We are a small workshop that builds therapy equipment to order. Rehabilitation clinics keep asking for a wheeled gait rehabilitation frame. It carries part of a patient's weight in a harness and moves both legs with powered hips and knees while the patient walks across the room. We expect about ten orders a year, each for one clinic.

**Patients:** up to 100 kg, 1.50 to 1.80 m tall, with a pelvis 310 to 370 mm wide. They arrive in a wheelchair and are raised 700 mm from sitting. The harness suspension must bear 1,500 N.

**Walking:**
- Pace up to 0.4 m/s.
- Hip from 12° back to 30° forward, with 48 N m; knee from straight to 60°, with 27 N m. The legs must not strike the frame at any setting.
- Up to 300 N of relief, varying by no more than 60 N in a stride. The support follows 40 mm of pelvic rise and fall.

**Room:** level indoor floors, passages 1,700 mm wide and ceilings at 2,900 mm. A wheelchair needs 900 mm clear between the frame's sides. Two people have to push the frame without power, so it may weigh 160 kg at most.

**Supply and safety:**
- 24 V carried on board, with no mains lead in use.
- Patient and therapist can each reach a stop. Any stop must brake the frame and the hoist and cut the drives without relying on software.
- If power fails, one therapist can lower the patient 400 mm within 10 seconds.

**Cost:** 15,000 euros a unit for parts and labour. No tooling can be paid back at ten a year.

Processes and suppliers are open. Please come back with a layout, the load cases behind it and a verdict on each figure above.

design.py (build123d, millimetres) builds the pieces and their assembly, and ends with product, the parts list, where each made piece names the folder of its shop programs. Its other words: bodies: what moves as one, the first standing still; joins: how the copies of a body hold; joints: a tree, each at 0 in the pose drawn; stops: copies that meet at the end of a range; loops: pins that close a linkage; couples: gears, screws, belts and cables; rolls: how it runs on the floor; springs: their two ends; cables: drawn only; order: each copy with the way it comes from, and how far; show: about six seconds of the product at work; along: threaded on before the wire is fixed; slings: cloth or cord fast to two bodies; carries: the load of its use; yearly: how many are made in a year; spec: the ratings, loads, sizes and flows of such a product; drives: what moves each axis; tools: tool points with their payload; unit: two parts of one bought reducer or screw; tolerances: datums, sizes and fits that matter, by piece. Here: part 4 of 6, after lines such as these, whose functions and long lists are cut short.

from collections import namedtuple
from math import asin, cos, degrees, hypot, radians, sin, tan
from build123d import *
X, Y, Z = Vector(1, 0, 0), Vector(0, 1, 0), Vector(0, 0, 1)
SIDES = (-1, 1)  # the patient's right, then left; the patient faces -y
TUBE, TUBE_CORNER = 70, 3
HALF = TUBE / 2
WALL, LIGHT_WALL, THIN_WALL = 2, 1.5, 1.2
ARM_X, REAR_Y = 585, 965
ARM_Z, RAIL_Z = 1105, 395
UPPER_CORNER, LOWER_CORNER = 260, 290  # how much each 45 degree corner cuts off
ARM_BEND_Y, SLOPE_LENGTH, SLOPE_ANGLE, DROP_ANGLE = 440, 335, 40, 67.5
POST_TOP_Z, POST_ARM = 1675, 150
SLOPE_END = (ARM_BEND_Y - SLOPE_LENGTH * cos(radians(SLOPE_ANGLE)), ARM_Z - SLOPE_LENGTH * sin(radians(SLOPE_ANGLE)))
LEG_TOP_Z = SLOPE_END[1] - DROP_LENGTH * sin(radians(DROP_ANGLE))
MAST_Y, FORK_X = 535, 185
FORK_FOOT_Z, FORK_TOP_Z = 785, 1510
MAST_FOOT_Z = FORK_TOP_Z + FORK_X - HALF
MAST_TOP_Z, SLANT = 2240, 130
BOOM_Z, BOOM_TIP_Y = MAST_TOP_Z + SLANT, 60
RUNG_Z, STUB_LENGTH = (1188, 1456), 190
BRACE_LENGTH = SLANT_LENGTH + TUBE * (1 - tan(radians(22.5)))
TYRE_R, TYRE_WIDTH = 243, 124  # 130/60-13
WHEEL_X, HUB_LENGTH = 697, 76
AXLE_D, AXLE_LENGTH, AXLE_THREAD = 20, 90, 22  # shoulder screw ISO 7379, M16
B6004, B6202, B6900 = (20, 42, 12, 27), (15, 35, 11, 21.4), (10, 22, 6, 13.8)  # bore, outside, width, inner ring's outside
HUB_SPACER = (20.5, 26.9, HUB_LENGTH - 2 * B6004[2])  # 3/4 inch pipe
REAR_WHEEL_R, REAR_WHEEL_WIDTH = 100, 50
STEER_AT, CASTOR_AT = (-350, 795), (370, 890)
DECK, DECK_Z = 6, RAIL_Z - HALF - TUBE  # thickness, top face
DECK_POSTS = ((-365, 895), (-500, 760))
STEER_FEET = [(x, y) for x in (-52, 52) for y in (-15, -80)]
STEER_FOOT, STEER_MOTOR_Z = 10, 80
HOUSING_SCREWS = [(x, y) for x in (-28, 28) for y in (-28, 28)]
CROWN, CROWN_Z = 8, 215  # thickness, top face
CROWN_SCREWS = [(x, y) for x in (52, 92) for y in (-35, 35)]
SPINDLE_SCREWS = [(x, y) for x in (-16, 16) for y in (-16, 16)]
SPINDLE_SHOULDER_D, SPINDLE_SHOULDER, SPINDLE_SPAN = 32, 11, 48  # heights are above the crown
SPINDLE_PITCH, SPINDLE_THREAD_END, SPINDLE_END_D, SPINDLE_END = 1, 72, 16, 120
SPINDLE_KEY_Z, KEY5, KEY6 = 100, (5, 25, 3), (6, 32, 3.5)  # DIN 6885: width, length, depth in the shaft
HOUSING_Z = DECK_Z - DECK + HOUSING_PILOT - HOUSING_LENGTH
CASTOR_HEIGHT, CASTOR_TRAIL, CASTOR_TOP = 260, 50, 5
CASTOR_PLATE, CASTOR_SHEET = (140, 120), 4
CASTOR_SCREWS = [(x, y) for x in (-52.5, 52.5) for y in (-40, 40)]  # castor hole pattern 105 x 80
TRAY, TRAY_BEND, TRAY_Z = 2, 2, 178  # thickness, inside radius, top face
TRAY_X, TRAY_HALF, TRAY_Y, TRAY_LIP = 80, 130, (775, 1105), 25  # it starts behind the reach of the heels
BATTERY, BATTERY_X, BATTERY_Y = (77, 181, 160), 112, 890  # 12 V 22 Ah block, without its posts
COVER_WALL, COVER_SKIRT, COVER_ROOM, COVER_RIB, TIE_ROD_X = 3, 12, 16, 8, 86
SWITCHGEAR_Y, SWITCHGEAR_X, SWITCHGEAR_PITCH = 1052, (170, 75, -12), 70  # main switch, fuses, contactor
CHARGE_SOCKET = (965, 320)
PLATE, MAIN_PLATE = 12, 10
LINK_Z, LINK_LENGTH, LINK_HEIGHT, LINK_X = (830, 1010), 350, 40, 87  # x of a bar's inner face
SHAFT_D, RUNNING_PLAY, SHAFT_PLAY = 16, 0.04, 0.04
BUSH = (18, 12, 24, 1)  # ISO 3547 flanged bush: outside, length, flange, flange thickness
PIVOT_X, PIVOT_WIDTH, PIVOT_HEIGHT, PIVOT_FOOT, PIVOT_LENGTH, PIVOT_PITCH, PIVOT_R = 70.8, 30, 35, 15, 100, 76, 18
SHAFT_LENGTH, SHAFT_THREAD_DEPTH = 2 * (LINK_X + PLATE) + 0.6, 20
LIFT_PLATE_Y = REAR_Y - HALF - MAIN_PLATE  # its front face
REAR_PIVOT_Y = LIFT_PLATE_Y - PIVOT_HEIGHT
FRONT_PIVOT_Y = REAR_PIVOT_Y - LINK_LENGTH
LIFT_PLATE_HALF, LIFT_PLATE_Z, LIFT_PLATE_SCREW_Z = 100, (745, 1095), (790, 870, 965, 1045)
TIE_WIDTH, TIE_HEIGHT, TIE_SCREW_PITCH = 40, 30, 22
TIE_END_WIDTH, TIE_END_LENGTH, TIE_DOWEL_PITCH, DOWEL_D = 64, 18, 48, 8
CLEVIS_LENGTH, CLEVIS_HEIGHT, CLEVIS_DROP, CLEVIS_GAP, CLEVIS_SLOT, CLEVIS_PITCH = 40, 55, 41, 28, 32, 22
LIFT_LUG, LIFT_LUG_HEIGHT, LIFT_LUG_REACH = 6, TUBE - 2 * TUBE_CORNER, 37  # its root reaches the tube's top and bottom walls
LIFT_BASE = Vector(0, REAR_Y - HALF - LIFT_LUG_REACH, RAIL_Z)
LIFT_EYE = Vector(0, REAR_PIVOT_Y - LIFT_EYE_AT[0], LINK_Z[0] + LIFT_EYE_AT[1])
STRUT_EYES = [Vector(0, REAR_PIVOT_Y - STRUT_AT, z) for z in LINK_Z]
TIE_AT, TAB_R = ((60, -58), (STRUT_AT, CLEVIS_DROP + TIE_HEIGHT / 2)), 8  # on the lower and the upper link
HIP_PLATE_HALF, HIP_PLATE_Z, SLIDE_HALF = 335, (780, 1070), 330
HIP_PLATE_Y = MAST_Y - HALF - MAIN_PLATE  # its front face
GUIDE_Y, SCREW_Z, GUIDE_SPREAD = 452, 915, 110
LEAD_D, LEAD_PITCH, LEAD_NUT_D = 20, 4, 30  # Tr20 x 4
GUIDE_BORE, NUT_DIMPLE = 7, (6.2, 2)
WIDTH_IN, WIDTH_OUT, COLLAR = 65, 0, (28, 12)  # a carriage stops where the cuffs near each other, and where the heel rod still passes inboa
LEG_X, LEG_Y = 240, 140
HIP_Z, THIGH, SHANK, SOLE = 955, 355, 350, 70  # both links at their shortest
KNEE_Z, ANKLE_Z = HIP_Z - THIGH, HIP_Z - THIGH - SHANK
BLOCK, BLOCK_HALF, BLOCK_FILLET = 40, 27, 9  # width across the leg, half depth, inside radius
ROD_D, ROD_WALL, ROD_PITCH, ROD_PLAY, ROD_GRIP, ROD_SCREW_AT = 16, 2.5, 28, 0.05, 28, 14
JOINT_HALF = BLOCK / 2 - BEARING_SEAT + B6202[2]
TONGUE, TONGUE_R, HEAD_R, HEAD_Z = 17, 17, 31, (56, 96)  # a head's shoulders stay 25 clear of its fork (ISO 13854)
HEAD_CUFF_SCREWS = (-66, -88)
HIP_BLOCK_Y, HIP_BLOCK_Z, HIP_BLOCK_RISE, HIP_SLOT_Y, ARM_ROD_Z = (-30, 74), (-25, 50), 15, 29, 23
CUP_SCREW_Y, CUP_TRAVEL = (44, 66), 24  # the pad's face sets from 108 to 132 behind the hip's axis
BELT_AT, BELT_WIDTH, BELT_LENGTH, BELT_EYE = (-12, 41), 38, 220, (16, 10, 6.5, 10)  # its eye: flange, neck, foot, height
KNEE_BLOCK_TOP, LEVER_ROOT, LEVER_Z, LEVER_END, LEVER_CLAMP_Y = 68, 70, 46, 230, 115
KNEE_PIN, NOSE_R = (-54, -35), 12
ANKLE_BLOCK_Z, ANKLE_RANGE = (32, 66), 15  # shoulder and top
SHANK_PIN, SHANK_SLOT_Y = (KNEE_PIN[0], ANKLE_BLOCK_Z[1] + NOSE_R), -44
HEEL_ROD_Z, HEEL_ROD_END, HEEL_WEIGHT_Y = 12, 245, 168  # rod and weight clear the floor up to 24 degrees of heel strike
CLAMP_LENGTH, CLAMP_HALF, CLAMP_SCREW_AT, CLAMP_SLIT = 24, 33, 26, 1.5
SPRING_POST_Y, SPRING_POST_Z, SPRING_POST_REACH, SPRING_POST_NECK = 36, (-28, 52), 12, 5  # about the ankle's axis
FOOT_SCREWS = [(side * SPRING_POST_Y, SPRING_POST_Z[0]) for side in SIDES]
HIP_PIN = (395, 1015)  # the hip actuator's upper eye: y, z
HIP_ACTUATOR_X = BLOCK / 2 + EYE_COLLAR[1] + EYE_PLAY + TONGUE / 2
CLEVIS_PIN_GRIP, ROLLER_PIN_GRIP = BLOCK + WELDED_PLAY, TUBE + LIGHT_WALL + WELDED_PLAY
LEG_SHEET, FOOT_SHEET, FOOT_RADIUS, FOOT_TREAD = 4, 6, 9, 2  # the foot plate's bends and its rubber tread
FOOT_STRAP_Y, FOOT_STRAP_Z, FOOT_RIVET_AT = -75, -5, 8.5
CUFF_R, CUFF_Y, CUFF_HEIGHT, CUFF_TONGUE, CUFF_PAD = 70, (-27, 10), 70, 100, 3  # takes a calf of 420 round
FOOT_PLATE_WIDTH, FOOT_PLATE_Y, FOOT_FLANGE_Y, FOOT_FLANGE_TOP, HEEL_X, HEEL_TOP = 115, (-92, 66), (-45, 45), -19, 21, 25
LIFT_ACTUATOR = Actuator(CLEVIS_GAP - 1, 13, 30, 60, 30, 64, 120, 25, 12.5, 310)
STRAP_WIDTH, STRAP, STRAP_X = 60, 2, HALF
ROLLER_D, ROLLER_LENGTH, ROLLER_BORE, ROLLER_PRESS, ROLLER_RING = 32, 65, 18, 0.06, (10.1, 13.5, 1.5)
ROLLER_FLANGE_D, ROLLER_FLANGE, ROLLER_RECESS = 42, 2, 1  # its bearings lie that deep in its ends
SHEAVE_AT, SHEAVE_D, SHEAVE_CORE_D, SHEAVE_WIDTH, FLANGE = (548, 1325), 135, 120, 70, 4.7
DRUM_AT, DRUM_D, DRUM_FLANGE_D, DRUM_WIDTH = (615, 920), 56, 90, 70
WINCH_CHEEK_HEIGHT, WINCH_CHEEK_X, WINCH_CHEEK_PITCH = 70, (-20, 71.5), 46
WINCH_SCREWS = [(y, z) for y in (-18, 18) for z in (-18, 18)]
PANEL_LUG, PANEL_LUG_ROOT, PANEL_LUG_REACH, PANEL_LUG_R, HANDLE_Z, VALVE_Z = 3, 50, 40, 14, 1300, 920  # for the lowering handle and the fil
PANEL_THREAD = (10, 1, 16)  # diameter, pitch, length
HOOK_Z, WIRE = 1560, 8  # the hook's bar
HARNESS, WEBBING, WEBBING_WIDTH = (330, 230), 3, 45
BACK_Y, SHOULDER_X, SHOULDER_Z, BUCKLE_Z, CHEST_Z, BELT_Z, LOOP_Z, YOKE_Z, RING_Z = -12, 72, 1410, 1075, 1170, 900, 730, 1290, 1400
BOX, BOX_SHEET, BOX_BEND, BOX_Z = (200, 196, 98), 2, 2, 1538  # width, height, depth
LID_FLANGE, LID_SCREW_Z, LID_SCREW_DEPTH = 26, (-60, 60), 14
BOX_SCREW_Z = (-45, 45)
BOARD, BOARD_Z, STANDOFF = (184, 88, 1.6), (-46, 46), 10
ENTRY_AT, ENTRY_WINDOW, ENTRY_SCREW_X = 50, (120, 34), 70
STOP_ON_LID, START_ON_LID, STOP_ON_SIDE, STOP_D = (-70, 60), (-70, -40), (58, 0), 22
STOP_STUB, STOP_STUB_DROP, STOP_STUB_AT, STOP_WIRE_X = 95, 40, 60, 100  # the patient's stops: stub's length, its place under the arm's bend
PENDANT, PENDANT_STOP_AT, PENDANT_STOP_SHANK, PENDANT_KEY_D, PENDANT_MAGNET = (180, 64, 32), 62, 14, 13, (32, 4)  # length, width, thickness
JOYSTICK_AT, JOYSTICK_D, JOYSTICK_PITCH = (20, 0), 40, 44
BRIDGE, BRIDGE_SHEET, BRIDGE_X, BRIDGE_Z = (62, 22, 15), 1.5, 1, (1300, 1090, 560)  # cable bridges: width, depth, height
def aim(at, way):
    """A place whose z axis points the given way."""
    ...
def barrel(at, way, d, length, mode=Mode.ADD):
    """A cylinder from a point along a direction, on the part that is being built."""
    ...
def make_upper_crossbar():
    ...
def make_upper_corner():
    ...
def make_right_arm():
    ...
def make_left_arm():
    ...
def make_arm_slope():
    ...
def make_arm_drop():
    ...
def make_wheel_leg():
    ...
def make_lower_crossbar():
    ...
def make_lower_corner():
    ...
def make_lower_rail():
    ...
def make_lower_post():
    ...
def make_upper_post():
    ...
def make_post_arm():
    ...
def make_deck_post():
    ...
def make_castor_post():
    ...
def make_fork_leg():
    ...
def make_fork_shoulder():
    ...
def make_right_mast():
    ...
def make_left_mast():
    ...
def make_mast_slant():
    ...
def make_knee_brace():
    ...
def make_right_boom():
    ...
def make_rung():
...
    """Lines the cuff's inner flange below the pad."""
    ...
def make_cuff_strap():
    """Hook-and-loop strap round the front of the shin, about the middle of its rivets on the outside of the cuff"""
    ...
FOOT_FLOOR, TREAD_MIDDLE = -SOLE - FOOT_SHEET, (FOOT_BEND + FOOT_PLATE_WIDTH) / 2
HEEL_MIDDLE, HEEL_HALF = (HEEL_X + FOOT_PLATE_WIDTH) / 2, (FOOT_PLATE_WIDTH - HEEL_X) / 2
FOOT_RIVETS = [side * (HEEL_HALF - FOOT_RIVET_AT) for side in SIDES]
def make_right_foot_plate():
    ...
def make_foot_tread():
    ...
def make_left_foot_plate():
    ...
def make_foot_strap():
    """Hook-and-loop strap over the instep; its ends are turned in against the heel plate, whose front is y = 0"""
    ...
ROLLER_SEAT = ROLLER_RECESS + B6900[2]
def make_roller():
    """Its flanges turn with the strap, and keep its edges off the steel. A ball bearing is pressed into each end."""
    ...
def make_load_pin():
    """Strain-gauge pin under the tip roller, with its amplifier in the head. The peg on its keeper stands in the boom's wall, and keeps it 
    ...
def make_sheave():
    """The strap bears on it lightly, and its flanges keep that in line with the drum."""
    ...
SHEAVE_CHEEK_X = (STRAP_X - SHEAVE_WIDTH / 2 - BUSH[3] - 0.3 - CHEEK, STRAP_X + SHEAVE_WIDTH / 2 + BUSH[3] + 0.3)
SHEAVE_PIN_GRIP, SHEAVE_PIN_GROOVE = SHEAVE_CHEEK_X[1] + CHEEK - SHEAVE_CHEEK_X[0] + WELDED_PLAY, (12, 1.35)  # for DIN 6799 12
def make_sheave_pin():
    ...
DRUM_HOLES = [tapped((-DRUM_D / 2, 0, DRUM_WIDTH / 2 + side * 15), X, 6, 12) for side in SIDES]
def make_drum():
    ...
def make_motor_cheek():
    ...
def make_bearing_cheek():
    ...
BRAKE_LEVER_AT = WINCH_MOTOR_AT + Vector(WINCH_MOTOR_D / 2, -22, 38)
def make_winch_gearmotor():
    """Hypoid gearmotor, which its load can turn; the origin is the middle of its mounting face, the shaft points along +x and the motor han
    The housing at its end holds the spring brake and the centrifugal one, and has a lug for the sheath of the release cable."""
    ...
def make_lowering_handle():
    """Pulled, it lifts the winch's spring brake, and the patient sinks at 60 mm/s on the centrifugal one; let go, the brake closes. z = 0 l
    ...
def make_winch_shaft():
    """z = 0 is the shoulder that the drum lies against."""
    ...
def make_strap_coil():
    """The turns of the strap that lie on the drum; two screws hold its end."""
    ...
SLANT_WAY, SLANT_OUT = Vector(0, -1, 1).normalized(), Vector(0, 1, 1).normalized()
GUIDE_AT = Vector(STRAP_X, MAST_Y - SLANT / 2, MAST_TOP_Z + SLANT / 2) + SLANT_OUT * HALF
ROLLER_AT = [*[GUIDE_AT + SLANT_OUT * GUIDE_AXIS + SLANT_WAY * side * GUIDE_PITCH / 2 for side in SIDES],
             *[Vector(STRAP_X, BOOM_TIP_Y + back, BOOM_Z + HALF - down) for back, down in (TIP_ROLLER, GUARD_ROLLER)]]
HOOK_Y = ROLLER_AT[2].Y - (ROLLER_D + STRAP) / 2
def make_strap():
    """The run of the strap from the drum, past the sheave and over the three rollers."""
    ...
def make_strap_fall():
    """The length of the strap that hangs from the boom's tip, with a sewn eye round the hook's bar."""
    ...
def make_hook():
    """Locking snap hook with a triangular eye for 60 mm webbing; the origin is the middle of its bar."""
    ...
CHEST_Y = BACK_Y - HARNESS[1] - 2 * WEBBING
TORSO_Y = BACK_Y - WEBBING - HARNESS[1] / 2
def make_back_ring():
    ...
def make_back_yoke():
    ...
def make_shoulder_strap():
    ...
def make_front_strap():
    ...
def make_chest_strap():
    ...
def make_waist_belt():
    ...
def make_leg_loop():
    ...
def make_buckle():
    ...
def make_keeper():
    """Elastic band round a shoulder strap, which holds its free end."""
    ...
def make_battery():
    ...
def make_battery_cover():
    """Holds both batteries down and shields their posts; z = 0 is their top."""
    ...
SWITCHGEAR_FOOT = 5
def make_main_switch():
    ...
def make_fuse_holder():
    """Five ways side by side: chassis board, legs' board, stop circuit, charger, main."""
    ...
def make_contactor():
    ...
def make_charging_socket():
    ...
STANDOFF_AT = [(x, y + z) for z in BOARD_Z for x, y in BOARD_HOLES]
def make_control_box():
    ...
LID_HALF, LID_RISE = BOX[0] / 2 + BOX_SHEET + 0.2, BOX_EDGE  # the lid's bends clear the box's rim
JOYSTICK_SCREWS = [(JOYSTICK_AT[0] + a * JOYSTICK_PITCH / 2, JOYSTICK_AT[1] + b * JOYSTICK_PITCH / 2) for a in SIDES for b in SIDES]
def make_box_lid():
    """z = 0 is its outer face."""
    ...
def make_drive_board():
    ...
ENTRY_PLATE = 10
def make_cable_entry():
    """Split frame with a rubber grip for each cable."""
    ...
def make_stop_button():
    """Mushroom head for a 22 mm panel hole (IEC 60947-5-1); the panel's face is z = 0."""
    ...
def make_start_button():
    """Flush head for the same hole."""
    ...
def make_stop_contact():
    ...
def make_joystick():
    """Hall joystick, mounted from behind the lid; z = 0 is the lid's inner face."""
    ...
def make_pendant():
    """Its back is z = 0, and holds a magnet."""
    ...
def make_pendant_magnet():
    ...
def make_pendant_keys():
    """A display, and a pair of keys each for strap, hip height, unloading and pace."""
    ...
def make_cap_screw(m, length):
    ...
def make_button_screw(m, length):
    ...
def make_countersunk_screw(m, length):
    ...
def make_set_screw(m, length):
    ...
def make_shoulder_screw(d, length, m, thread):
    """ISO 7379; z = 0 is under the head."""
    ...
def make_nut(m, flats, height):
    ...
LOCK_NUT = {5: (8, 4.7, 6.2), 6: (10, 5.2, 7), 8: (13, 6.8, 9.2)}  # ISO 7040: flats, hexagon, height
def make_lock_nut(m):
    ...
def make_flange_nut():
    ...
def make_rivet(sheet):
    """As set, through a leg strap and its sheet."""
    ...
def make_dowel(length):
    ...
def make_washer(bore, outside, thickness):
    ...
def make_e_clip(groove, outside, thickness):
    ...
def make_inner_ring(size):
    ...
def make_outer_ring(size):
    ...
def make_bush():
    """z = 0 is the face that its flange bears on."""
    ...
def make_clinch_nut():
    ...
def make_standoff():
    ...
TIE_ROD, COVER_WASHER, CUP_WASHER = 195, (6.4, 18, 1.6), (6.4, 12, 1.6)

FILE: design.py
COVER_TOP_Z = TRAY_Z + BATTERY[2] + COVER_WALL + COVER_RIB


def make_tie_rod():
    with BuildPart() as rod:
        barrel((0, 0, 0), -Z, 6, TIE_ROD)
    return rod.part


# ================================================================ places
def along(start, end, up):
    """Lays a tube from start to end."""
    return Location(Plane(origin=start, x_dir=Vector(end) - Vector(start), z_dir=up))


def laid(at, x_way, z_way):
    return Location(Plane(origin=at, x_dir=x_way, z_dir=z_way))


def on(place, *at):
    return (place * Pos(*at)).position


def corners(z, cut_off):
    """Right and left corner tubes of a loop, and the crossbar between them."""
    x, y = ARM_X - cut_off, REAR_Y - cut_off
    return [along((-x, REAR_Y, z), (-ARM_X, y, z), Z), along((ARM_X, y, z), (x, REAR_Y, z), Z)], along((x, REAR_Y, z), (-x, REAR_Y, z), Z)


UPPER_CORNERS, UPPER_CROSSBAR_AT = corners(ARM_Z, UPPER_CORNER)
LOWER_CORNERS, LOWER_CROSSBAR_AT = corners(RAIL_Z, LOWER_CORNER)
DIAGONAL = Vector(1, 1, 0)
BRACE_START = Vector(0, MAST_Y - SLANT / 2, MAST_TOP_Z + SLANT / 2) - SLANT_OUT * TUBE - SLANT_WAY * BRACE_LENGTH / 2
WHEELS = [aim((side * WHEEL_X, 0, TYRE_R), X * side) for side in SIDES]
WHEEL_BEARINGS = [wheel * Pos(0, 0, z) for wheel in WHEELS for z in (-HUB_LENGTH / 2, HUB_LENGTH / 2 - B6004[2])]
STEER, CASTOR = Pos(*STEER_AT), Pos(*CASTOR_AT)
STEER_BEARINGS = [STEER * Pos(0, 0, CROWN_Z + SPINDLE_SHOULDER), STEER * aim((0, 0, CROWN_Z + SPINDLE_SHOULDER + SPINDLE_SPAN), -Z)]
DRIVE_AXLE = STEER * laid((0, 0, REAR_WHEEL_R), Z, X)
CASTOR_AXLE = CASTOR * aim((0, CASTOR_TRAIL, REAR_WHEEL_R), X)
PIVOTS = [(y, z) for y in (REAR_PIVOT_Y, FRONT_PIVOT_Y) for z in LINK_Z]
PIVOT_BLOCKS = [Pos(side * PIVOT_X, y, z) * Rot(0, 0, 180 * (y == REAR_PIVOT_Y)) for y, z in PIVOTS for side in SIDES]
TIES = [Pos(0, REAR_PIVOT_Y - forward, z + up) for z, (forward, up) in zip(LINK_Z, TIE_AT)]
LIFT_SHAFT = Pos(0, *PIVOTS[0])
LIFT_ACTUATOR_AT = laid(LIFT_BASE, -X, LIFT_BASE - LIFT_EYE)
SLIDE = Vector(0, GUIDE_Y, SCREW_Z)
CARRIAGES = [Pos(SLIDE + X * side * LEG_X) for side in SIDES]
LEAD = laid(SLIDE, Z, -X)
COLLARS = [*[laid((side * x, GUIDE_Y, GUIDE_Z[1]), Z, X * side) for x in COLLAR_X for side in SIDES],
           *[LIFT_SHAFT * laid(X * side * (BLOCK / 2 + BUSH[3] + 0.2), -Y, X * side) for side in SIDES]]
HIPS, KNEES, ANKLES = ([Pos(side * LEG_X, LEG_Y, z) for side in SIDES] for z in (HIP_Z, KNEE_Z, ANKLE_Z))
LEG_JOINTS = [(side, joints[k]) for k, side in enumerate(SIDES) for joints in (HIPS, KNEES, ANKLES)]
LEG_BEARINGS = [joint * aim((x, 0, 0), X) for _, joint in LEG_JOINTS for x in (-JOINT_HALF, JOINT_HALF - B6202[2])]
CLAMP_CAPS = [place for k in (0, 1) for place in (KNEES[k] * Pos(0, 0, KNEE_BLOCK_TOP), ANKLES[k] * Pos(0, 0, ANKLE_BLOCK_Z[1]))]
CUPS = [hip * laid((-side * BLOCK / 2, 0, ARM_ROD_Z), X * -side, Z * -side) for side, hip in zip(SIDES, HIPS)]
BELTS = [hip * laid((-side * BLOCK / 2, *BELT_AT), Z, X * -side) for side, hip in zip(SIDES, HIPS)]
CLAMPS = [place for k in (0, 1) for place in (KNEES[k] * Pos(0, LEVER_CLAMP_Y, LEVER_Z), ANKLES[k] * Pos(0, HEEL_WEIGHT_Y, HEEL_ROD_Z + ROD_PITCH / 2))]
HIP_EYES = [(Vector(side * (LEG_X + HIP_ACTUATOR_X), *HIP_PIN), Vector(side * (LEG_X + HIP_ACTUATOR_X), LEG_Y + LEVER_CLAMP_Y, KNEE_Z + LEVER_Z)) for side in SIDES]
KNEE_EYES = [(KNEES[k].position + Vector(0, *KNEE_PIN), ANKLES[k].position + Vector(0, *SHANK_PIN)) for k in (0, 1)]
EYE_STUDS = [aim((side * (LEG_X + BLOCK / 2), eye.Y, eye.Z), X * side) for side, eyes in zip(SIDES, HIP_EYES) for eye in eyes]
CUFFS = [knee * Pos(-side * (BLOCK / 2 + CUFF_CENTRE[0]), 0, 0) for side, knee in zip(SIDES, KNEES)]
CUFF_STRAPS = [cuff * Pos(0, *CUFF_RIVET) for cuff in CUFFS]
FOOT_STRAPS = [ankle * Pos(-side * (BLOCK / 2 + HEEL_MIDDLE), FOOT_PLATE_Y[1] - FOOT_SHEET, FOOT_STRAP_Z) for side, ankle in zip(SIDES, ANKLES)]
CLEVIS_PINS = [aim(eye - X * side * BLOCK / 2, X * side) for side, eyes in ((1, (LIFT_BASE, LIFT_EYE)), *zip(SIDES, KNEE_EYES), (1, STRUT_EYES)) for eye in eyes]
ROLLERS = [aim(at - X * ROLLER_LENGTH / 2, X) for at in ROLLER_AT]
ROLLER_BEARINGS = [place * Pos(0, 0, z) for place in ROLLERS for z in (ROLLER_RECESS, ROLLER_LENGTH - ROLLER_SEAT)]
ROLLER_PINS = [aim(ROLLER_AT[n] - X * shift, X) for n, shift in ((0, 0), (1, 0), (3, LIGHT_WALL / 2))]  # the last one also passes the right boom's wall
LOAD_PIN = laid(ROLLER_AT[2] + X * HALF, Y, -X)
SHEAVE_PIN = aim((STRAP_X, *SHEAVE_AT), X)
WINCH = Pos(WINCH_CHEEK_X[0], *DRUM_AT)
DRUM = laid((0, *DRUM_AT), -Y, X)
PANEL_LUGS = VALVE_LUG, HANDLE_LUG = [laid((x + HALF + PANEL_LUG_REACH, y, z), -X, Z) for x, y, z in ((0, REAR_Y, VALVE_Z), (FORK_X, MAST_Y, HANDLE_Z))]
HANGS = Pos(STRAP_X, HOOK_Y, 0)
BOX_AT = laid((0, REAR_Y + HALF, BOX_Z), X, Y)
BOARDS = [BOX_AT * Pos(0, y, BOX_SHEET + STANDOFF) * Rot(0, 0, 180) for y in BOARD_Z]  # the legs' board, then the chassis' under it
LID_AT = BOX_AT * Pos(0, 0, BOX[2] + LID_RISE)
ENTRY = BOX_AT * laid((0, BOX[1] / 2, ENTRY_AT), X, Y)
STOPS = [LID_AT * Pos(*STOP_ON_LID), BOX_AT * aim((BOX[0] / 2, *STOP_ON_SIDE[::-1]), X)]
START = LID_AT * Pos(*START_ON_LID)
STUB_WAY = Y.rotate(Axis.X, DROP_ANGLE + 90)  # forward and up, square to the arm's drop
STUBS = [laid(Vector(side * ARM_X, *SLOPE_END) + STUB_WAY * HALF - Y.rotate(Axis.X, DROP_ANGLE) * STOP_STUB_DROP, STUB_WAY, X * -side) for side in SIDES]
PATIENT_STOPS = [stub * Pos(STOP_STUB_AT, 0, HALF) for stub in STUBS]
PENDANT_AT = laid((ARM_X - HALF, (ARM_BEND_Y + SLOPE_END[0]) / 2, (ARM_Z + SLOPE_END[1]) / 2), Y.rotate(Axis.X, SLOPE_ANGLE), -X)  # in reach of patient and therapist

CHARGER = aim((TRAY_X - TRAY_HALF, *CHARGE_SOCKET), -X)
HARNESS_BUCKLES = [*[laid((side * SHOULDER_X, CHEST_Y, z), way, -Y) for z, way in ((BUCKLE_Z, X), (LOOP_Z, Z)) for side in SIDES], *[laid((0, CHEST_Y + WEBBING, z), Z, -Y) for z in (CHEST_Z, BELT_Z)]]


def actuator_places(eyes, side, at_rod=False):
    return laid(eyes[at_rod], X * side, eyes[0] - eyes[1])


def rods_from(blocks, mouths):
    return [block * laid(Vector(mouth) + way * ROD_GRIP, X, -way) for block in blocks for mouth, way in mouths]


def rod_ends(*rods):
    return [place * Pos(0, 0, length) for k in (0, 1) for blocks, mouths, length in rods for place in rods_from([blocks[k]], mouths)]


def leg_screws(k):
    """The cross screws of one leg, from its carriage down to its foot."""
    blocks = ((CARRIAGES, CARRIAGE_MOUTHS), (HIPS, HIP_MOUTHS), (HIPS, HEAD_MOUTHS), (KNEES, LEVER_MOUTHS), (KNEES, KNEE_MOUTHS), (KNEES, HEAD_MOUTHS), (ANKLES, ANKLE_MOUTHS), (ANKLES, FOOT_MOUTHS))
    return [places[k] * aim(Vector(mouth) + way * ROD_SCREW_AT + X * (SINK[1] - BLOCK / 2), -X) for places, mouths in blocks for mouth, way in mouths]


if __name__ == "__main__":
    upper_corner, lower_corner, lower_rail, arm_slope, arm_drop, wheel_leg = make_upper_corner(), make_lower_corner(), make_lower_rail(), make_arm_slope(), make_arm_drop(), make_wheel_leg()
    fork_leg, fork_shoulder, mast_slant, knee_brace, rung, deck_post = make_fork_leg(), make_fork_shoulder(), make_mast_slant(), make_knee_brace(), make_rung(), make_deck_post()
    axle_boss, tapped_boss, lift_lug, sheave_cheek, cable_bridge = make_axle_boss(), make_tapped_boss(), make_lift_lug(), make_sheave_cheek(), make_cable_bridge()
    front_rim, front_tyre, hub_spacer, axle = make_front_rim(), make_front_tyre(), make_hub_spacer(), make_shoulder_screw(AXLE_D, AXLE_LENGTH, 16, AXLE_THREAD)
    wheel_inner, wheel_outer, leg_inner, leg_outer = make_inner_ring(B6004), make_outer_ring(B6004), make_inner_ring(B6202), make_outer_ring(B6202)
    steering_cone, steering_cup, castor_spring, release_lever = make_steering_cone(), make_steering_cup(), make_castor_spring(), make_release_lever()
    pivot_block, link_shaft, link_bar, upper_bar, link_tie, bush = make_pivot_block(), make_link_shaft(), make_link_bar(), make_upper_bar(), make_link_tie(), make_bush()
    end_plate, rod_support, guide_rod, carriage, lead_nut, stop_collar = make_end_plate(), make_rod_support(), make_guide_rod(), make_carriage(), make_lead_nut(), make_stop_collar()
    hip_block, link_head, knee_block, ankle_block, foot_block, rod_clamp = make_hip_block(), make_link_head(), make_knee_block(), make_ankle_block(), make_foot_block(), make_rod_clamp()
    arm_rod, thigh_rod, shank_rod, lever_rod, heel_rod = make_arm_rod(), make_thigh_rod(), make_shank_rod(), make_lever_rod(), make_heel_rod()
    thigh_tube, shank_tube, thigh_clamp, shank_clamp, clamp_cap, rod_stop = make_thigh_tube(), make_shank_tube(), make_thigh_clamp(), make_shank_clamp(), make_clamp_cap(), make_rod_stop()
    stop_pin, tie_dowel, joint_spacer, tongue_pad, foot_tread = make_dowel(BLOCK), make_dowel(2 * PLATE), make_joint_spacer(), make_tongue_pad(), make_foot_tread()
    pelvis_cup, pelvis_pad, pelvis_belt, belt_eye, cup_washer = make_pelvis_cup(), make_pelvis_pad(), make_pelvis_belt(), make_pelvis_belt_eye(), make_washer(*CUP_WASHER)
    panel_lug, panel_nut, stop_stub = make_panel_lug(), make_nut(PANEL_THREAD[0], 16, 5), make_stop_stub()
    joint_pin, clevis_pin, roller_pin, eye_stud, foot_strap = make_joint_pin(), make_clevis_pin(), make_roller_pin(), make_eye_stud(), make_foot_strap()
    cuff_rivet, foot_rivet, sheave_clip = make_rivet(LEG_SHEET), make_rivet(FOOT_SHEET), make_e_clip(12, 23, 1.3)
    roller_inner, roller_outer, roller_ring = make_inner_ring(B6900), make_outer_ring(B6900), make_washer(*ROLLER_RING)
    hip_case, hip_cap, hip_rod, knee_case, knee_cap, knee_rod = make_hip_actuator(), make_hip_actuator_cap(), make_hip_actuator_rod(), make_knee_actuator(), make_knee_actuator_cap(), make_knee_actuator_rod()
    spring_post, ankle_spring, cuff_pad, cuff_strap, roller = make_spring_post(), make_ankle_spring(), make_cuff_pad(), make_cuff_strap(), make_roller()
    shoulder_strap, front_strap, leg_loop, buckle, keeper = make_shoulder_strap(), make_front_strap(), make_leg_loop(), make_buckle(), make_keeper()
    battery, tie_rod, drive_board, standoff, clinch_nut, stop_button, stop_contact = make_battery(), make_tie_rod(), make_drive_board(), make_standoff(), make_clinch_nut(), make_stop_button(), make_stop_contact()
    cap = {size: make_cap_screw(*size) for size in ((3, 6), (4, 16), (5, 16), (5, 30), (6, 16), (6, 20), (6, 25), (6, 30), (8, 20), (8, 25), (8, 30), (8, 50), (10, 30))}
    button = {size: make_button_screw(*size) for size in ((4, 8), (5, 12), (6, 12), (6, 16), (6, 20), (8, 16), (10, 16))}
    grub = {length: make_set_screw(6, length) for length in (6, 10, 16)}
    spindle_screw, large_washer, joint_nut, e_clip = make_countersunk_screw(6, 16), make_washer(8.4, 24, 2), make_flange_nut(), make_e_clip(8, 16, 1)
    lock_nut, cover_washer, rod_plug = {m: make_lock_nut(m) for m in LOCK_NUT}, make_washer(*COVER_WASHER), make_rod_plug()

    assembly = Compound(children=[
        LOWER_CROSSBAR_AT * make_lower_crossbar(),  # Lower crossbar-1
        *[place * lower_corner for place in LOWER_CORNERS],  # Lower corner
        *[laid((s * ARM_X, REAR_Y - LOWER_CORNER, RAIL_Z), -Y, Z * -s) * lower_rail for s in SIDES],  # Lower rail
        laid((0, REAR_Y, RAIL_Z + HALF), Z, -X) * make_lower_post(),  # Lower post-1
        UPPER_CROSSBAR_AT * make_upper_crossbar(),  # Upper crossbar-1
        *[place * upper_corner for place in UPPER_CORNERS],  # Upper corner
        laid((-ARM_X, REAR_Y - UPPER_CORNER, ARM_Z), -Y, Z) * make_right_arm(),  # Right arm-1
        laid((ARM_X, REAR_Y - UPPER_CORNER, ARM_Z), -Y, Z) * make_left_arm(),  # Left arm-1
        *[along((s * ARM_X, ARM_BEND_Y, ARM_Z), (s * ARM_X, *SLOPE_END), X) * arm_slope for s in SIDES],  # Arm slope
        *[along((s * ARM_X, *SLOPE_END), (s * ARM_X, 0, LEG_TOP_Z), X) * arm_drop for s in SIDES],  # Arm drop
        *[place * stop_stub for place in STUBS],  # Stop stub
        *[laid((s * ARM_X, 0, LEG_TOP_Z), -Z, X) * wheel_leg for s in SIDES],  # Wheel leg
        laid((0, REAR_Y, ARM_Z + HALF), Z, -X) * make_upper_post(),  # Upper post-1
        laid((0, REAR_Y, POST_TOP_Z), Y, -X) * make_post_arm(),  # Post arm-1
        *[laid((*at, DECK_Z), Z, DIAGONAL) * deck_post for at in DECK_POSTS],  # Deck post
        STEER * Pos(0, 0, DECK_Z - DECK) * make_drive_deck(),  # Drive deck-1
        laid((*CASTOR_AT, CASTOR_HEIGHT + CASTOR_SHEET), Z, DIAGONAL) * make_castor_post(),  # Castor post-1
        CASTOR * Pos(0, 0, CASTOR_HEIGHT) * make_castor_plate(),  # Castor plate-1
        Pos(TRAY_X, 0, TRAY_Z - TRAY) * make_battery_tray(),  # Battery tray-1
        *[laid(LIFT_BASE + X * x, Y, X) * lift_lug for x in (-BLOCK / 2, BLOCK / 2 - LIFT_LUG)],  # Lift lug
        *[laid((BRIDGE_X, REAR_Y + HALF + BRIDGE[1], z), X, -Y) * cable_bridge for z in BRIDGE_Z],  # Cable bridge
        *[aim((s * (ARM_X - HALF), 0, TYRE_R), X * s) * axle_boss for s in SIDES],  # Axle boss
        *[aim((0, REAR_Y - HALF, z), -Y) * tapped_boss for z in LIFT_PLATE_SCREW_Z],  # Tapped boss
        *[BOX_AT * Pos(0, y, 0) * tapped_boss for y in BOX_SCREW_Z],  # Tapped boss
        *[aim((x, MAST_Y - HALF, z), -Y) * tapped_boss for x, z in FORK_SCREWS],  # Tapped boss

        *[laid((s * FORK_X, MAST_Y, FORK_FOOT_Z), Z, Y * -s) * fork_leg for s in SIDES],  # Fork leg
        *[along((s * FORK_X, MAST_Y, FORK_TOP_Z), (s * HALF, MAST_Y, MAST_FOOT_Z), Y * -s) * fork_shoulder for s in SIDES],  # Fork shoulder
        *[laid((HALF - FORK_X, MAST_Y, z), X, Z) * rung for z in RUNG_Z],  # Rung
        laid((0, MAST_Y - HALF, RUNG_Z[0]), -Y, Z) * make_back_stub(),  # Back stub-1
        laid((-HALF, MAST_Y, MAST_FOOT_Z), Z, Y) * make_right_mast(),  # Right mast-1
        laid((HALF, MAST_Y, MAST_FOOT_Z), Z, -Y) * make_left_mast(),  # Left mast-1
        *[laid((s * HALF, MAST_Y, MAST_TOP_Z), SLANT_WAY, X) * mast_slant for s in SIDES],  # Mast slant
        laid((-HALF, MAST_Y - SLANT, BOOM_Z), -Y, X) * make_right_boom(),  # Right boom-1
        laid((HALF, MAST_Y - SLANT, BOOM_Z), -Y, X) * make_left_boom(),  # Left boom-1
        *[laid(BRACE_START + X * s * HALF, SLANT_WAY, X) * knee_brace for s in SIDES],  # Knee brace
        laid(GUIDE_AT, SLANT_WAY, SLANT_OUT) * make_strap_guide(),  # Strap guide-1
        *[laid((x, *SHEAVE_AT), Z, X) * sheave_cheek for x in SHEAVE_CHEEK_X],  # Sheave cheek
        *[place * panel_lug for place in PANEL_LUGS],  # Panel lug
        *[place * aim((0, 0, 0), -Z) * panel_nut for place in PANEL_LUGS],  # Panel nut

        *[place * front_rim for place in WHEELS],  # Front rim
        *[place * front_tyre for place in WHEELS],  # Front tyre
        *[place * wheel_inner for place in WHEEL_BEARINGS],  # Wheel bearing inner
        *[place * wheel_outer for place in WHEEL_BEARINGS],  # Wheel bearing outer
        *[place * Pos(0, 0, -HUB_SPACER[2] / 2) * hub_spacer for place in WHEELS],  # Hub spacer
        *[place * Pos(0, 0, HUB_LENGTH / 2) * axle for place in WHEELS],  # Axle

        STEER * Pos(0, 0, HOUSING_Z) * make_steering_housing(),  # Steering housing-1
        *[STEER * aim((x, y, HOUSING_Z + HOUSING_FLANGE_Z[0]), -Z) * cap[6, 16] for x, y in HOUSING_SCREWS],  # Housing screw
        *[place * steering_cone for place in STEER_BEARINGS],  # Steering cone
        *[place * steering_cup for place in STEER_BEARINGS],  # Steering cup
        STEER * Pos(0, 0, CROWN_Z) * make_spindle(),  # Spindle-1
        STEER * Pos(0, 0, CROWN_Z + SPINDLE_SHOULDER + SPINDLE_SPAN) * make_spindle_nut(),  # Spindle nut-1
        STEER * laid((SPINDLE_END_D / 2 - KEY5[2], 0, CROWN_Z + SPINDLE_KEY_Z), Z, X) * make_spindle_key(),  # Spindle key-1
        STEER * Pos(0, 0, CROWN_Z - CROWN) * make_crown(),  # Crown-1
        *[STEER * aim((x, y, CROWN_Z - CROWN), -Z) * spindle_screw for x, y in SPINDLE_SCREWS],  # Spindle screw
        STEER * make_travel_gearbox(),  # Travel gearbox-1
        STEER * aim(TRAVEL_MOTOR, Y) * make_travel_motor(),  # Travel motor-1
        STEER * laid((TRAVEL_BOX_X[1], 0, TRAVEL_MOTOR.Z), -Y, X) * release_lever,  # Freewheel lever-1
        DRIVE_AXLE * make_travel_shaft(),  # Travel shaft-1
        *[STEER * Pos(x, y, CROWN_Z) * cap[8, 20] for x, y in CROWN_SCREWS],  # Crown screw
        DRIVE_AXLE * make_drive_wheel(),  # Drive wheel-1
        DRIVE_AXLE * make_drive_tyre(),  # Drive tyre-1
        DRIVE_AXLE * aim((0, 0, -REAR_WHEEL_WIDTH / 2), -Z) * large_washer,  # End washer
        DRIVE_AXLE * aim((0, 0, -REAR_WHEEL_WIDTH / 2 - 2), -Z) * button[8, 16],  # End screw
        STEER * Pos(0, 0, DECK_Z) * make_steering_gearbox(),  # Steering gearbox-1
        STEER * Pos(0, 0, DECK_Z) * make_steering_sleeve(),  # Steering sleeve-1
        STEER * aim((0, STEER_BOX_Y, DECK_Z + STEER_MOTOR_Z), -Y) * make_steering_stage(),  # Steering stage-1
        STEER * aim((0, STEER_BOX_Y - STEER_STAGE, DECK_Z + STEER_MOTOR_Z), -Y) * make_steering_motor(),  # Steering motor-1
        *[STEER * Pos(x, y, DECK_Z + STEER_FOOT) * cap[6, 16] for x, y in STEER_FEET],  # Steering screw
        CASTOR * make_castor_top(),  # Castor top-1
        CASTOR * make_castor_fork(),  # Castor fork-1
        CASTOR * make_castor_arm(),  # Castor arm-1
        *[CASTOR * Pos(s * CASTOR_SPRING_X, CASTOR_TRAIL, CASTOR_SPRING_Z[0]) * castor_spring for s in SIDES],  # Castor spring
        CASTOR_AXLE * make_castor_wheel(),  # Castor wheel-1
        CASTOR_AXLE * make_castor_tyre(),  # Castor tyre-1
        *[CASTOR * aim((x, y, CASTOR_HEIGHT - CASTOR_TOP), -Z) * cap[8, 20] for x, y in CASTOR_SCREWS],  # Castor screw
        *[CASTOR * Pos(x, y, CASTOR_HEIGHT + CASTOR_SHEET) * lock_nut[8] for x, y in CASTOR_SCREWS],  # Castor nut

        Pos(0, LIFT_PLATE_Y, 0) * make_lift_plate(),  # Lift plate-1
        *[aim((0, LIFT_PLATE_Y, z), -Y) * cap[10, 30] for z in LIFT_PLATE_SCREW_Z],  # Plate screw
        *[aim((x, HIP_PLATE_Y, z), -Y) * cap[10, 30] for x, z in FORK_SCREWS],  # Plate screw
        *[place * pivot_block for place in PIVOT_BLOCKS],  # Pivot block
        *[place * aim((0, -PIVOT_HEIGHT - MAIN_PLATE, s * PIVOT_PITCH / 2), -Y) * cap[8, 25] for place in PIVOT_BLOCKS for s in SIDES],  # Pivot screw
        *[place * aim((0, PIVOT_R, 0), Y) * grub[10] for place in PIVOT_BLOCKS],  # Pivot set screw
        *[aim((0, y, z), X) * link_shaft for y, z in PIVOTS],  # Link shaft
        LIFT_SHAFT * make_lift_lever(),  # Lift lever-1
        *[LIFT_SHAFT * aim(X * s * BLOCK / 2, X * s) * bush for s in SIDES],  # Lever bush
        *[laid((x, *PIVOTS[0]), -Y, -X) * link_bar for x in (-LINK_X, LINK_X + PLATE)],  # Link bar
        *[laid((x, *PIVOTS[1]), -Y, -X) * upper_bar for x in (-LINK_X, LINK_X + PLATE)],  # Upper bar
        *[aim((s * LINK_X, y, z), X * -s) * bush for z in LINK_Z for s in SIDES for y in (REAR_PIVOT_Y, FRONT_PIVOT_Y)],  # Link bush
        *[aim((s * SHAFT_LENGTH / 2, y, z), X * s) * large_washer for s in SIDES for y, z in PIVOTS],  # End washer
        *[aim((s * (SHAFT_LENGTH / 2 + 2), y, z), X * s) * button[8, 16] for s in SIDES for y, z in PIVOTS],  # End screw
        *[place * link_tie for place in TIES],  # Link tie
        *[place * aim((s * (LINK_X + PLATE), w * TIE_SCREW_PITCH / 2, 0), X * s) * cap[8, 30] for place in TIES for s in SIDES for w in SIDES],  # Tie screw
        *[place * aim((s * (LINK_X + PLATE), w * TIE_DOWEL_PITCH / 2, 0), X * -s) * tie_dowel for place in TIES for s in SIDES for w in SIDES],  # Tie dowel
        Pos(STRUT_EYES[1]) * make_lift_clevis(),  # Lift clevis-1
        *[TIES[1] * Pos(0, s * CLEVIS_PITCH / 2, TIE_HEIGHT / 2) * cap[8, 50] for s in SIDES],  # Clevis screw
        Pos(STRUT_EYES[0]) * make_float_strut(),  # Float strut-1
        laid(STRUT_EYES[1], X, -Z) * make_float_strut_rod(),  # Float strut rod-1
        VALVE_LUG * Pos(0, 0, PANEL_LUG) * make_fill_valve(),  # Fill valve-1
        LIFT_ACTUATOR_AT * make_lift_actuator(),  # Lift actuator-1
        LIFT_ACTUATOR_AT * make_lift_actuator_cap(),  # Lift actuator cap-1
        LIFT_ACTUATOR_AT * laid((-LIFT_ACTUATOR.box_r, 0, -LIFT_ACTUATOR.neck - 20), -Z, -X) * release_lever,  # Lowering lever-1
        actuator_places((LIFT_BASE, LIFT_EYE), -1, True) * make_lift_actuator_rod(),  # Lift actuator rod-1
        *[place * clevis_pin for place in CLEVIS_PINS],  # Clevis pin
        *[place * Pos(0, 0, CLEVIS_PIN_GRIP) * e_clip for place in CLEVIS_PINS],  # Clevis clip

        Pos(0, HIP_PLATE_Y, 0) * make_hip_plate(),  # Hip plate-1
        *[laid(SLIDE + X * x, Y, X) * end_plate for x in (-SLIDE_HALF, SLIDE_HALF - PLATE)],  # End plate
        *[Pos(0, GUIDE_Y, z) * rod_support for z in GUIDE_Z],  # Rod support
        *[aim((x, HIP_PLATE_Y + MAIN_PLATE, z), Y) * cap[6, 25] for x, z in END_SCREWS + SUPPORT_SCREWS],  # Slide screw
        *[aim((0, GUIDE_Y, z), X) * guide_rod for z in GUIDE_Z],  # Guide rod
        *[aim((s * END_PLATE_X, GUIDE_Y - SHAFT_D / 2 - 16, z), -Y) * grub[16] for s in SIDES for z in GUIDE_Z],  # Guide set screw
        LEAD * make_lead_screw(),  # Lead screw-1
        *[aim(SLIDE + X * s * (SLIDE_HALF - PLATE), X * -s) * bush for s in SIDES],  # Screw bush
        LEAD * Pos(0, 0, HANDWHEEL_X) * make_handwheel(),  # Handwheel-1
        LEAD * aim((17, 0, HANDWHEEL_X + 7), X) * grub[10],  # Handwheel set screw-1
        *[place * stop_collar for place in COLLARS],  # Stop collar
        *[place * aim((COLLAR[0] / 2, 0, COLLAR[1] / 2), X) * grub[6] for place in COLLARS],  # Collar set screw
        *[place * carriage for place in CARRIAGES],  # Carriage
        *[place * aim((s * BLOCK / 2, 0, w * GUIDE_SPREAD), X * s) * bush for place in CARRIAGES for s in SIDES for w in SIDES],  # Guide bush
        *[place * laid((-BLOCK / 2, 0, 0), -Y, X) * lead_nut for place in CARRIAGES],  # Lead nut
        *[place * aim((0, NUT_DIMPLE[1] - LEAD_NUT_D / 2 - 10, 0), -Y) * grub[10] for place in CARRIAGES],  # Nut set screw

        *[place * arm_rod for place in rods_from(CARRIAGES, CARRIAGE_MOUTHS)],  # Arm rod
        *[place * hip_block for place in HIPS],  # Hip block
        *[place * pelvis_cup for place in CUPS],  # Pelvis cup
        *[place * pelvis_pad for place in CUPS],  # Pelvis pad
        *[place * aim((LEG_SHEET, y, 0), X) * cup_washer for place in CUPS for y in CUP_SCREW_Y],  # Cup washer
        *[place * aim((LEG_SHEET + CUP_WASHER[2], y, 0), X) * button[6, 16] for place in CUPS for y in CUP_SCREW_Y],  # Cup screw
        *[place * pelvis_belt for place in BELTS],  # Pelvis belt
        *[place * belt_eye for place in BELTS],  # Pelvis belt eye
        BELTS[0] * make_pelvis_tongue(),  # Pelvis tongue-1
        BELTS[1] * make_pelvis_buckle(),  # Pelvis buckle-1
        *[place * Pos(0, 0, BELT_EYE[3]) * button[6, 20] for place in BELTS],  # Belt screw
        *[place * link_head for k in (0, 1) for place in (HIPS[k], KNEES[k])],  # Link head
        *[place * aim(at - X * BLOCK / 2, X) * stop_pin for k in (0, 1) for place, at in ((HIPS[k], HIP_STOP_AT), (KNEES[k], KNEE_STOP_AT))],  # Stop pin
        *[place * thigh_tube for place in rods_from(HIPS, HEAD_MOUTHS)],  # Thigh tube
        *[place * thigh_clamp for place in KNEES],  # Thigh clamp
        *[place * lever_rod for place in rods_from(KNEES, LEVER_MOUTHS)],  # Lever rod
        *[place * thigh_rod for place in rods_from(KNEES, KNEE_MOUTHS)],  # Thigh rod
        *[place * knee_block for place in KNEES],  # Knee block
        *[place * shank_tube for place in rods_from(KNEES, HEAD_MOUTHS)],  # Shank tube
        *[place * shank_clamp for place in ANKLES],  # Shank clamp
        *[place * shank_rod for place in rods_from(ANKLES, ANKLE_MOUTHS)],  # Shank rod
        *[place * rod_stop for place in rod_ends((KNEES, KNEE_MOUTHS, THIGH_ROD), (ANKLES, ANKLE_MOUTHS, SHANK_ROD))],  # Rod stop
        *[place * clamp_cap for place in CLAMP_CAPS],  # Clamp cap
        *[place * aim((CAP_SINK[1] - BLOCK / 2, 0, z), -X) * cap[6, 30] for place in CLAMP_CAPS for z in CAP_SCREW_Z],  # Length screw
        *[place * ankle_block for place in ANKLES],  # Ankle block
        *[place * foot_block for place in ANKLES],  # Foot block
        *[place * heel_rod for place in rods_from(ANKLES, FOOT_MOUTHS)],  # Heel rod
        *[place * rod_plug for place in rod_ends((KNEES, LEVER_MOUTHS, LEVER_ROD), (ANKLES, FOOT_MOUTHS, HEEL_ROD))],  # Rod plug
        *[place * cap[5, 30] for k in (0, 1) for place in leg_screws(k)],  # Rod screw
        *[place * leg_inner for place in LEG_BEARINGS],  # Leg bearing inner
        *[place * leg_outer for place in LEG_BEARINGS],  # Leg bearing outer

        *[place * aim(X * s * TONGUE / 2, X * s) * joint_spacer for _, place in LEG_JOINTS for s in SIDES],  # Joint spacer
        *[place * aim(X * -s * JOINT_HALF, X * s) * joint_pin for s, place in LEG_JOINTS],  # Joint pin
        *[place * aim(X * s * JOINT_HALF, X * s) * joint_nut for s, place in LEG_JOINTS],  # Joint nut
        *[place * rod_clamp for place in CLAMPS],  # Rod clamp
        *[place * aim((SINK[1] - BLOCK / 2, 0, s * CLAMP_SCREW_AT), -X) * cap[5, 30] for n, place in enumerate(CLAMPS) for s in SIDES if s < 0 or n % 2 == 0],  # Clamp screw
        *[actuator_places(eyes, s) * hip_case for s, eyes in zip(SIDES, HIP_EYES)],  # Hip actuator
        *[actuator_places(eyes, s) * hip_cap for s, eyes in zip(SIDES, HIP_EYES)],  # Hip actuator cap
        *[actuator_places(eyes, s, True) * hip_rod for s, eyes in zip(SIDES, HIP_EYES)],  # Hip actuator rod
        *[place * eye_stud for place in EYE_STUDS],  # Eye stud
        *[place * Pos(0, 0, EYE_STUD_GRIP) * e_clip for place in EYE_STUDS],  # Eye clip
        *[actuator_places(eyes, s) * knee_case for s, eyes in zip(SIDES, KNEE_EYES)],  # Knee actuator
        *[actuator_places(eyes, s) * knee_cap for s, eyes in zip(SIDES, KNEE_EYES)],  # Knee actuator cap
        *[actuator_places(eyes, s, True) * knee_rod for s, eyes in zip(SIDES, KNEE_EYES)],  # Knee actuator rod
        *[place * aim((s * BLOCK / 2, w * SPRING_POST_Y, z), X * s) * spring_post for s, place in zip(SIDES, ANKLES) for z in SPRING_POST_Z for w in SIDES],  # Spring post
        *[place * Pos(s * (BLOCK / 2 + SPRING_POST_REACH), w * SPRING_POST_Y, SPRING_POST_Z[0]) * ankle_spring for s, place in zip(SIDES, ANKLES) for w in SIDES],  # Ankle spring
        KNEES[0] * Pos(BLOCK / 2, 0, 0) * make_right_cuff(),  # Right cuff-1
        KNEES[1] * Pos(-BLOCK / 2, 0, 0) * make_left_cuff(),  # Left cuff-1
        *[place * Pos(-CUFF_CENTRE[0], 0, 0) * cuff_pad for place in CUFFS],  # Cuff pad
        *[place * laid((-s * CUFF_R, (sum(CUFF_Y) - 4) / 2, CUFF_BOTTOM - CUFF_TONGUE / 2), Y, X * s) * tongue_pad for s, place in zip(SIDES, CUFFS)],  # Tongue pad
        *[place * cuff_strap for place in CUFF_STRAPS],  # Cuff strap
        *[place * aim((s * CUFF_STRAP_HALF, y, 0), X * s) * cuff_rivet for place in CUFF_STRAPS for s in SIDES for y in CUFF_RIVETS],  # Cuff rivet
        *[place * aim((-s * (BLOCK / 2 + LEG_SHEET), 0, z), X * -s) * button[5, 12] for s, place in zip(SIDES, KNEES) for z in HEAD_CUFF_SCREWS],  # Cuff screw
        ANKLES[0] * Pos(BLOCK / 2, 0, 0) * make_right_foot_plate(),  # Right foot plate-1
        ANKLES[1] * Pos(-BLOCK / 2, 0, 0) * make_left_foot_plate(),  # Left foot plate-1
        *[place * Pos(-s * (BLOCK / 2 + TREAD_MIDDLE) - TREAD_MIDDLE, 0, FOOT_FLOOR - FOOT_TREAD) * foot_tread for s, place in zip(SIDES, ANKLES)],  # Foot tread
        *[place * aim((-s * (BLOCK / 2 + FOOT_SHEET), y, z), X * -s) * button[6, 20] for s, place in zip(SIDES, ANKLES) for y, z in FOOT_SCREWS],  # Foot screw
        *[place * foot_strap for place in FOOT_STRAPS],  # Foot strap
        *[place * aim((x, FOOT_SHEET, 0), Y) * foot_rivet for place in FOOT_STRAPS for x in FOOT_RIVETS],  # Foot rivet

        laid((WINCH_CHEEK_X[0], *DRUM_AT), Y, X) * make_motor_cheek(),  # Motor cheek-1
        laid((WINCH_CHEEK_X[1], *DRUM_AT), Y, X) * make_bearing_cheek(),  # Bearing cheek-1
        *[aim((x, HIP_PLATE_Y, z), -Y) * cap[6, 25] for x, z in WINCH_CHEEK_SCREWS],  # Cheek screw
        WINCH * make_winch_gearmotor(),  # Winch gearmotor-1
        WINCH * laid(BRAKE_LEVER_AT, Y, X) * release_lever,  # Brake lever-1
        HANDLE_LUG * Pos(0, 0, PANEL_LUG) * make_lowering_handle(),  # Lowering handle-1
        DRUM * make_winch_shaft(),  # Winch shaft-1
        *[aim((WINCH_CHEEK_X[0] + PLATE, DRUM_AT[0] + y, DRUM_AT[1] + z), X) * cap[6, 20] for y, z in WINCH_SCREWS],  # Winch screw
        aim((WINCH_CHEEK_X[1], *DRUM_AT), -X) * bush,  # Winch bush-1
        DRUM * make_drum(),  # Drum-1
        DRUM * make_strap_coil(),  # Strap coil-1
        *[DRUM * aim(bore.at - X * STRAP, -X) * button[6, 12] for bore in DRUM_HOLES],  # Strap screw
        aim((STRAP_X - SHEAVE_WIDTH / 2, *SHEAVE_AT), X) * make_sheave(),  # Sheave-1
        *[aim((STRAP_X + s * SHEAVE_WIDTH / 2, *SHEAVE_AT), X * s) * bush for s in SIDES],  # Sheave bush
        SHEAVE_PIN * make_sheave_pin(),  # Sheave pin-1
        *[SHEAVE_PIN * aim(Z * s * SHEAVE_PIN_GRIP / 2, Z * s) * sheave_clip for s in SIDES],  # Sheave clip
        LOAD_PIN * make_load_pin(),  # Load pin-1
        LOAD_PIN * Pos(0, 0, ROLLER_PIN_GRIP) * e_clip,  # Load pin clip-1
        *[place * roller for place in ROLLERS],  # Roller
        *[place * roller_inner for place in ROLLER_BEARINGS],  # Roller bearing inner
        *[place * roller_outer for place in ROLLER_BEARINGS],  # Roller bearing outer
        *[place * Pos(0, 0, z) * roller_ring for place in ROLLERS for z in (ROLLER_RECESS - ROLLER_RING[2], ROLLER_LENGTH - ROLLER_RECESS)],  # Roller ring
        *[place * roller_pin for place in ROLLER_PINS],  # Roller pin
        *[place * Pos(0, 0, z) * e_clip for place in ROLLER_PINS for z in (-ROLLER_PIN_GRIP / 2 - 1, ROLLER_PIN_GRIP / 2)],  # Roller clip
        Pos(STRAP_X, 0, 0) * make_strap(),  # Strap-1
        Pos(STRAP_X, 0, 0) * make_strap_fall(),  # Strap fall-1
        HANGS * Pos(0, 0, HOOK_Z) * make_hook(),  # Hook-1
        HANGS * Pos(0, 0, RING_Z) * make_back_ring(),  # Back ring-1
        HANGS * make_back_yoke(),  # Back yoke-1
        *[HANGS * Pos(s * SHOULDER_X, 0, 0) * shoulder_strap for s in SIDES],  # Shoulder strap
        *[HANGS * Pos(s * SHOULDER_X, 0, 0) * front_strap for s in SIDES],  # Front strap
        *[HANGS * place * buckle for place in HARNESS_BUCKLES],  # Buckle
        *[HANGS * Pos(s * SHOULDER_X, CHEST_Y + WEBBING / 2, CHEST_Z - WEBBING_WIDTH / 2) * keeper for s in SIDES],  # Keeper
        HANGS * make_chest_strap(),  # Chest strap-1
        HANGS * Pos(0, TORSO_Y, BELT_Z) * make_waist_belt(),  # Waist belt-1
        *[HANGS * Pos(s * SHOULDER_X, TORSO_Y, LOOP_Z) * leg_loop for s in SIDES],  # Leg loop

        *[Pos(BATTERY_X + s * BATTERY[0] / 2, BATTERY_Y, TRAY_Z) * battery for s in SIDES],  # Battery
        Pos(BATTERY_X, BATTERY_Y, TRAY_Z + BATTERY[2]) * make_battery_cover(),  # Battery cover-1
        *[Pos(*at, TRAY_Z - 12 + TIE_ROD) * tie_rod for at in TIE_RODS],  # Tie rod
        *[aim((*at, z), way) * lock_nut[6] for z, way in ((TRAY_Z - TRAY, -Z), (COVER_TOP_Z + COVER_WASHER[2], Z)) for at in TIE_RODS],  # Tie nut
        *[Pos(*at, COVER_TOP_Z) * cover_washer for at in TIE_RODS],  # Cover washer
        Pos(SWITCHGEAR_X[0], SWITCHGEAR_Y, TRAY_Z) * make_main_switch(),  # Main switch-1
        Pos(SWITCHGEAR_X[1], SWITCHGEAR_Y, TRAY_Z) * make_fuse_holder(),  # Fuse holder-1
        Pos(SWITCHGEAR_X[2], SWITCHGEAR_Y, TRAY_Z) * make_contactor(),  # Contactor-1
        *[Pos(x, y, TRAY_Z + SWITCHGEAR_FOOT) * cap[5, 16] for x, y in SWITCHGEAR_SCREWS],  # Switchgear screw
        *[aim((x, y, TRAY_Z - TRAY), -Z) * lock_nut[5] for x, y in SWITCHGEAR_SCREWS],  # Switchgear nut
        CHARGER * make_charging_socket(),  # Charging socket-1
        CHARGER * Pos(0, 0, -TRAY - 4) * make_nut(8, 13, 4),  # Socket nut-1
        BOX_AT * make_control_box(),  # Control box-1
        *[BOX_AT * Pos(0, y, BOX_SHEET) * button[10, 16] for y in BOX_SCREW_Z],  # Box screw
        *[BOX_AT * Pos(x, y, 0) * standoff for x, y in STANDOFF_AT],  # Standoff
        *[BOX_AT * aim((s * (BOX[0] / 2 - BOX_SHEET), y, BOX[2] - LID_SCREW_DEPTH), X * -s) * clinch_nut for s in SIDES for y in LID_SCREW_Z],  # Clinch nut
        *[ENTRY * aim((s * ENTRY_SCREW_X, 0, -BOX_SHEET), -Z) * clinch_nut for s in SIDES],  # Clinch nut
        *[place * drive_board for place in BOARDS],  # Drive board
        *[BOX_AT * Pos(x, y, BOX_SHEET + STANDOFF + BOARD[2]) * cap[3, 6] for x, y in STANDOFF_AT],  # Board screw
        ENTRY * make_cable_entry(),  # Cable entry-1
        *[ENTRY * Pos(s * ENTRY_SCREW_X, 0, ENTRY_PLATE) * cap[4, 16] for s in SIDES],  # Entry screw
        LID_AT * make_box_lid(),  # Box lid-1
        *[BOX_AT * aim((s * LID_HALF, y, BOX[2] - LID_SCREW_DEPTH), X * s) * button[4, 8] for s in SIDES for y in LID_SCREW_Z],  # Lid screw
        *[place * stop_button for place in STOPS + PATIENT_STOPS],  # Stop button
        *[place * stop_contact for place in STOPS + PATIENT_STOPS],  # Stop contact
        START * make_start_button(),  # Start button-1
        START * stop_contact,  # Start contact-1
        LID_AT * Pos(*JOYSTICK_AT, -BOX_SHEET) * make_joystick(),  # Joystick-1
        *[LID_AT * Pos(x, y, 0) * button[4, 8] for x, y in JOYSTICK_SCREWS],  # Joystick screw
        PENDANT_AT * make_pendant(),  # Pendant-1
        PENDANT_AT * make_pendant_magnet(),  # Pendant magnet-1
        PENDANT_AT * Pos(0, 0, PENDANT[2]) * make_pendant_keys(),  # Pendant keys-1
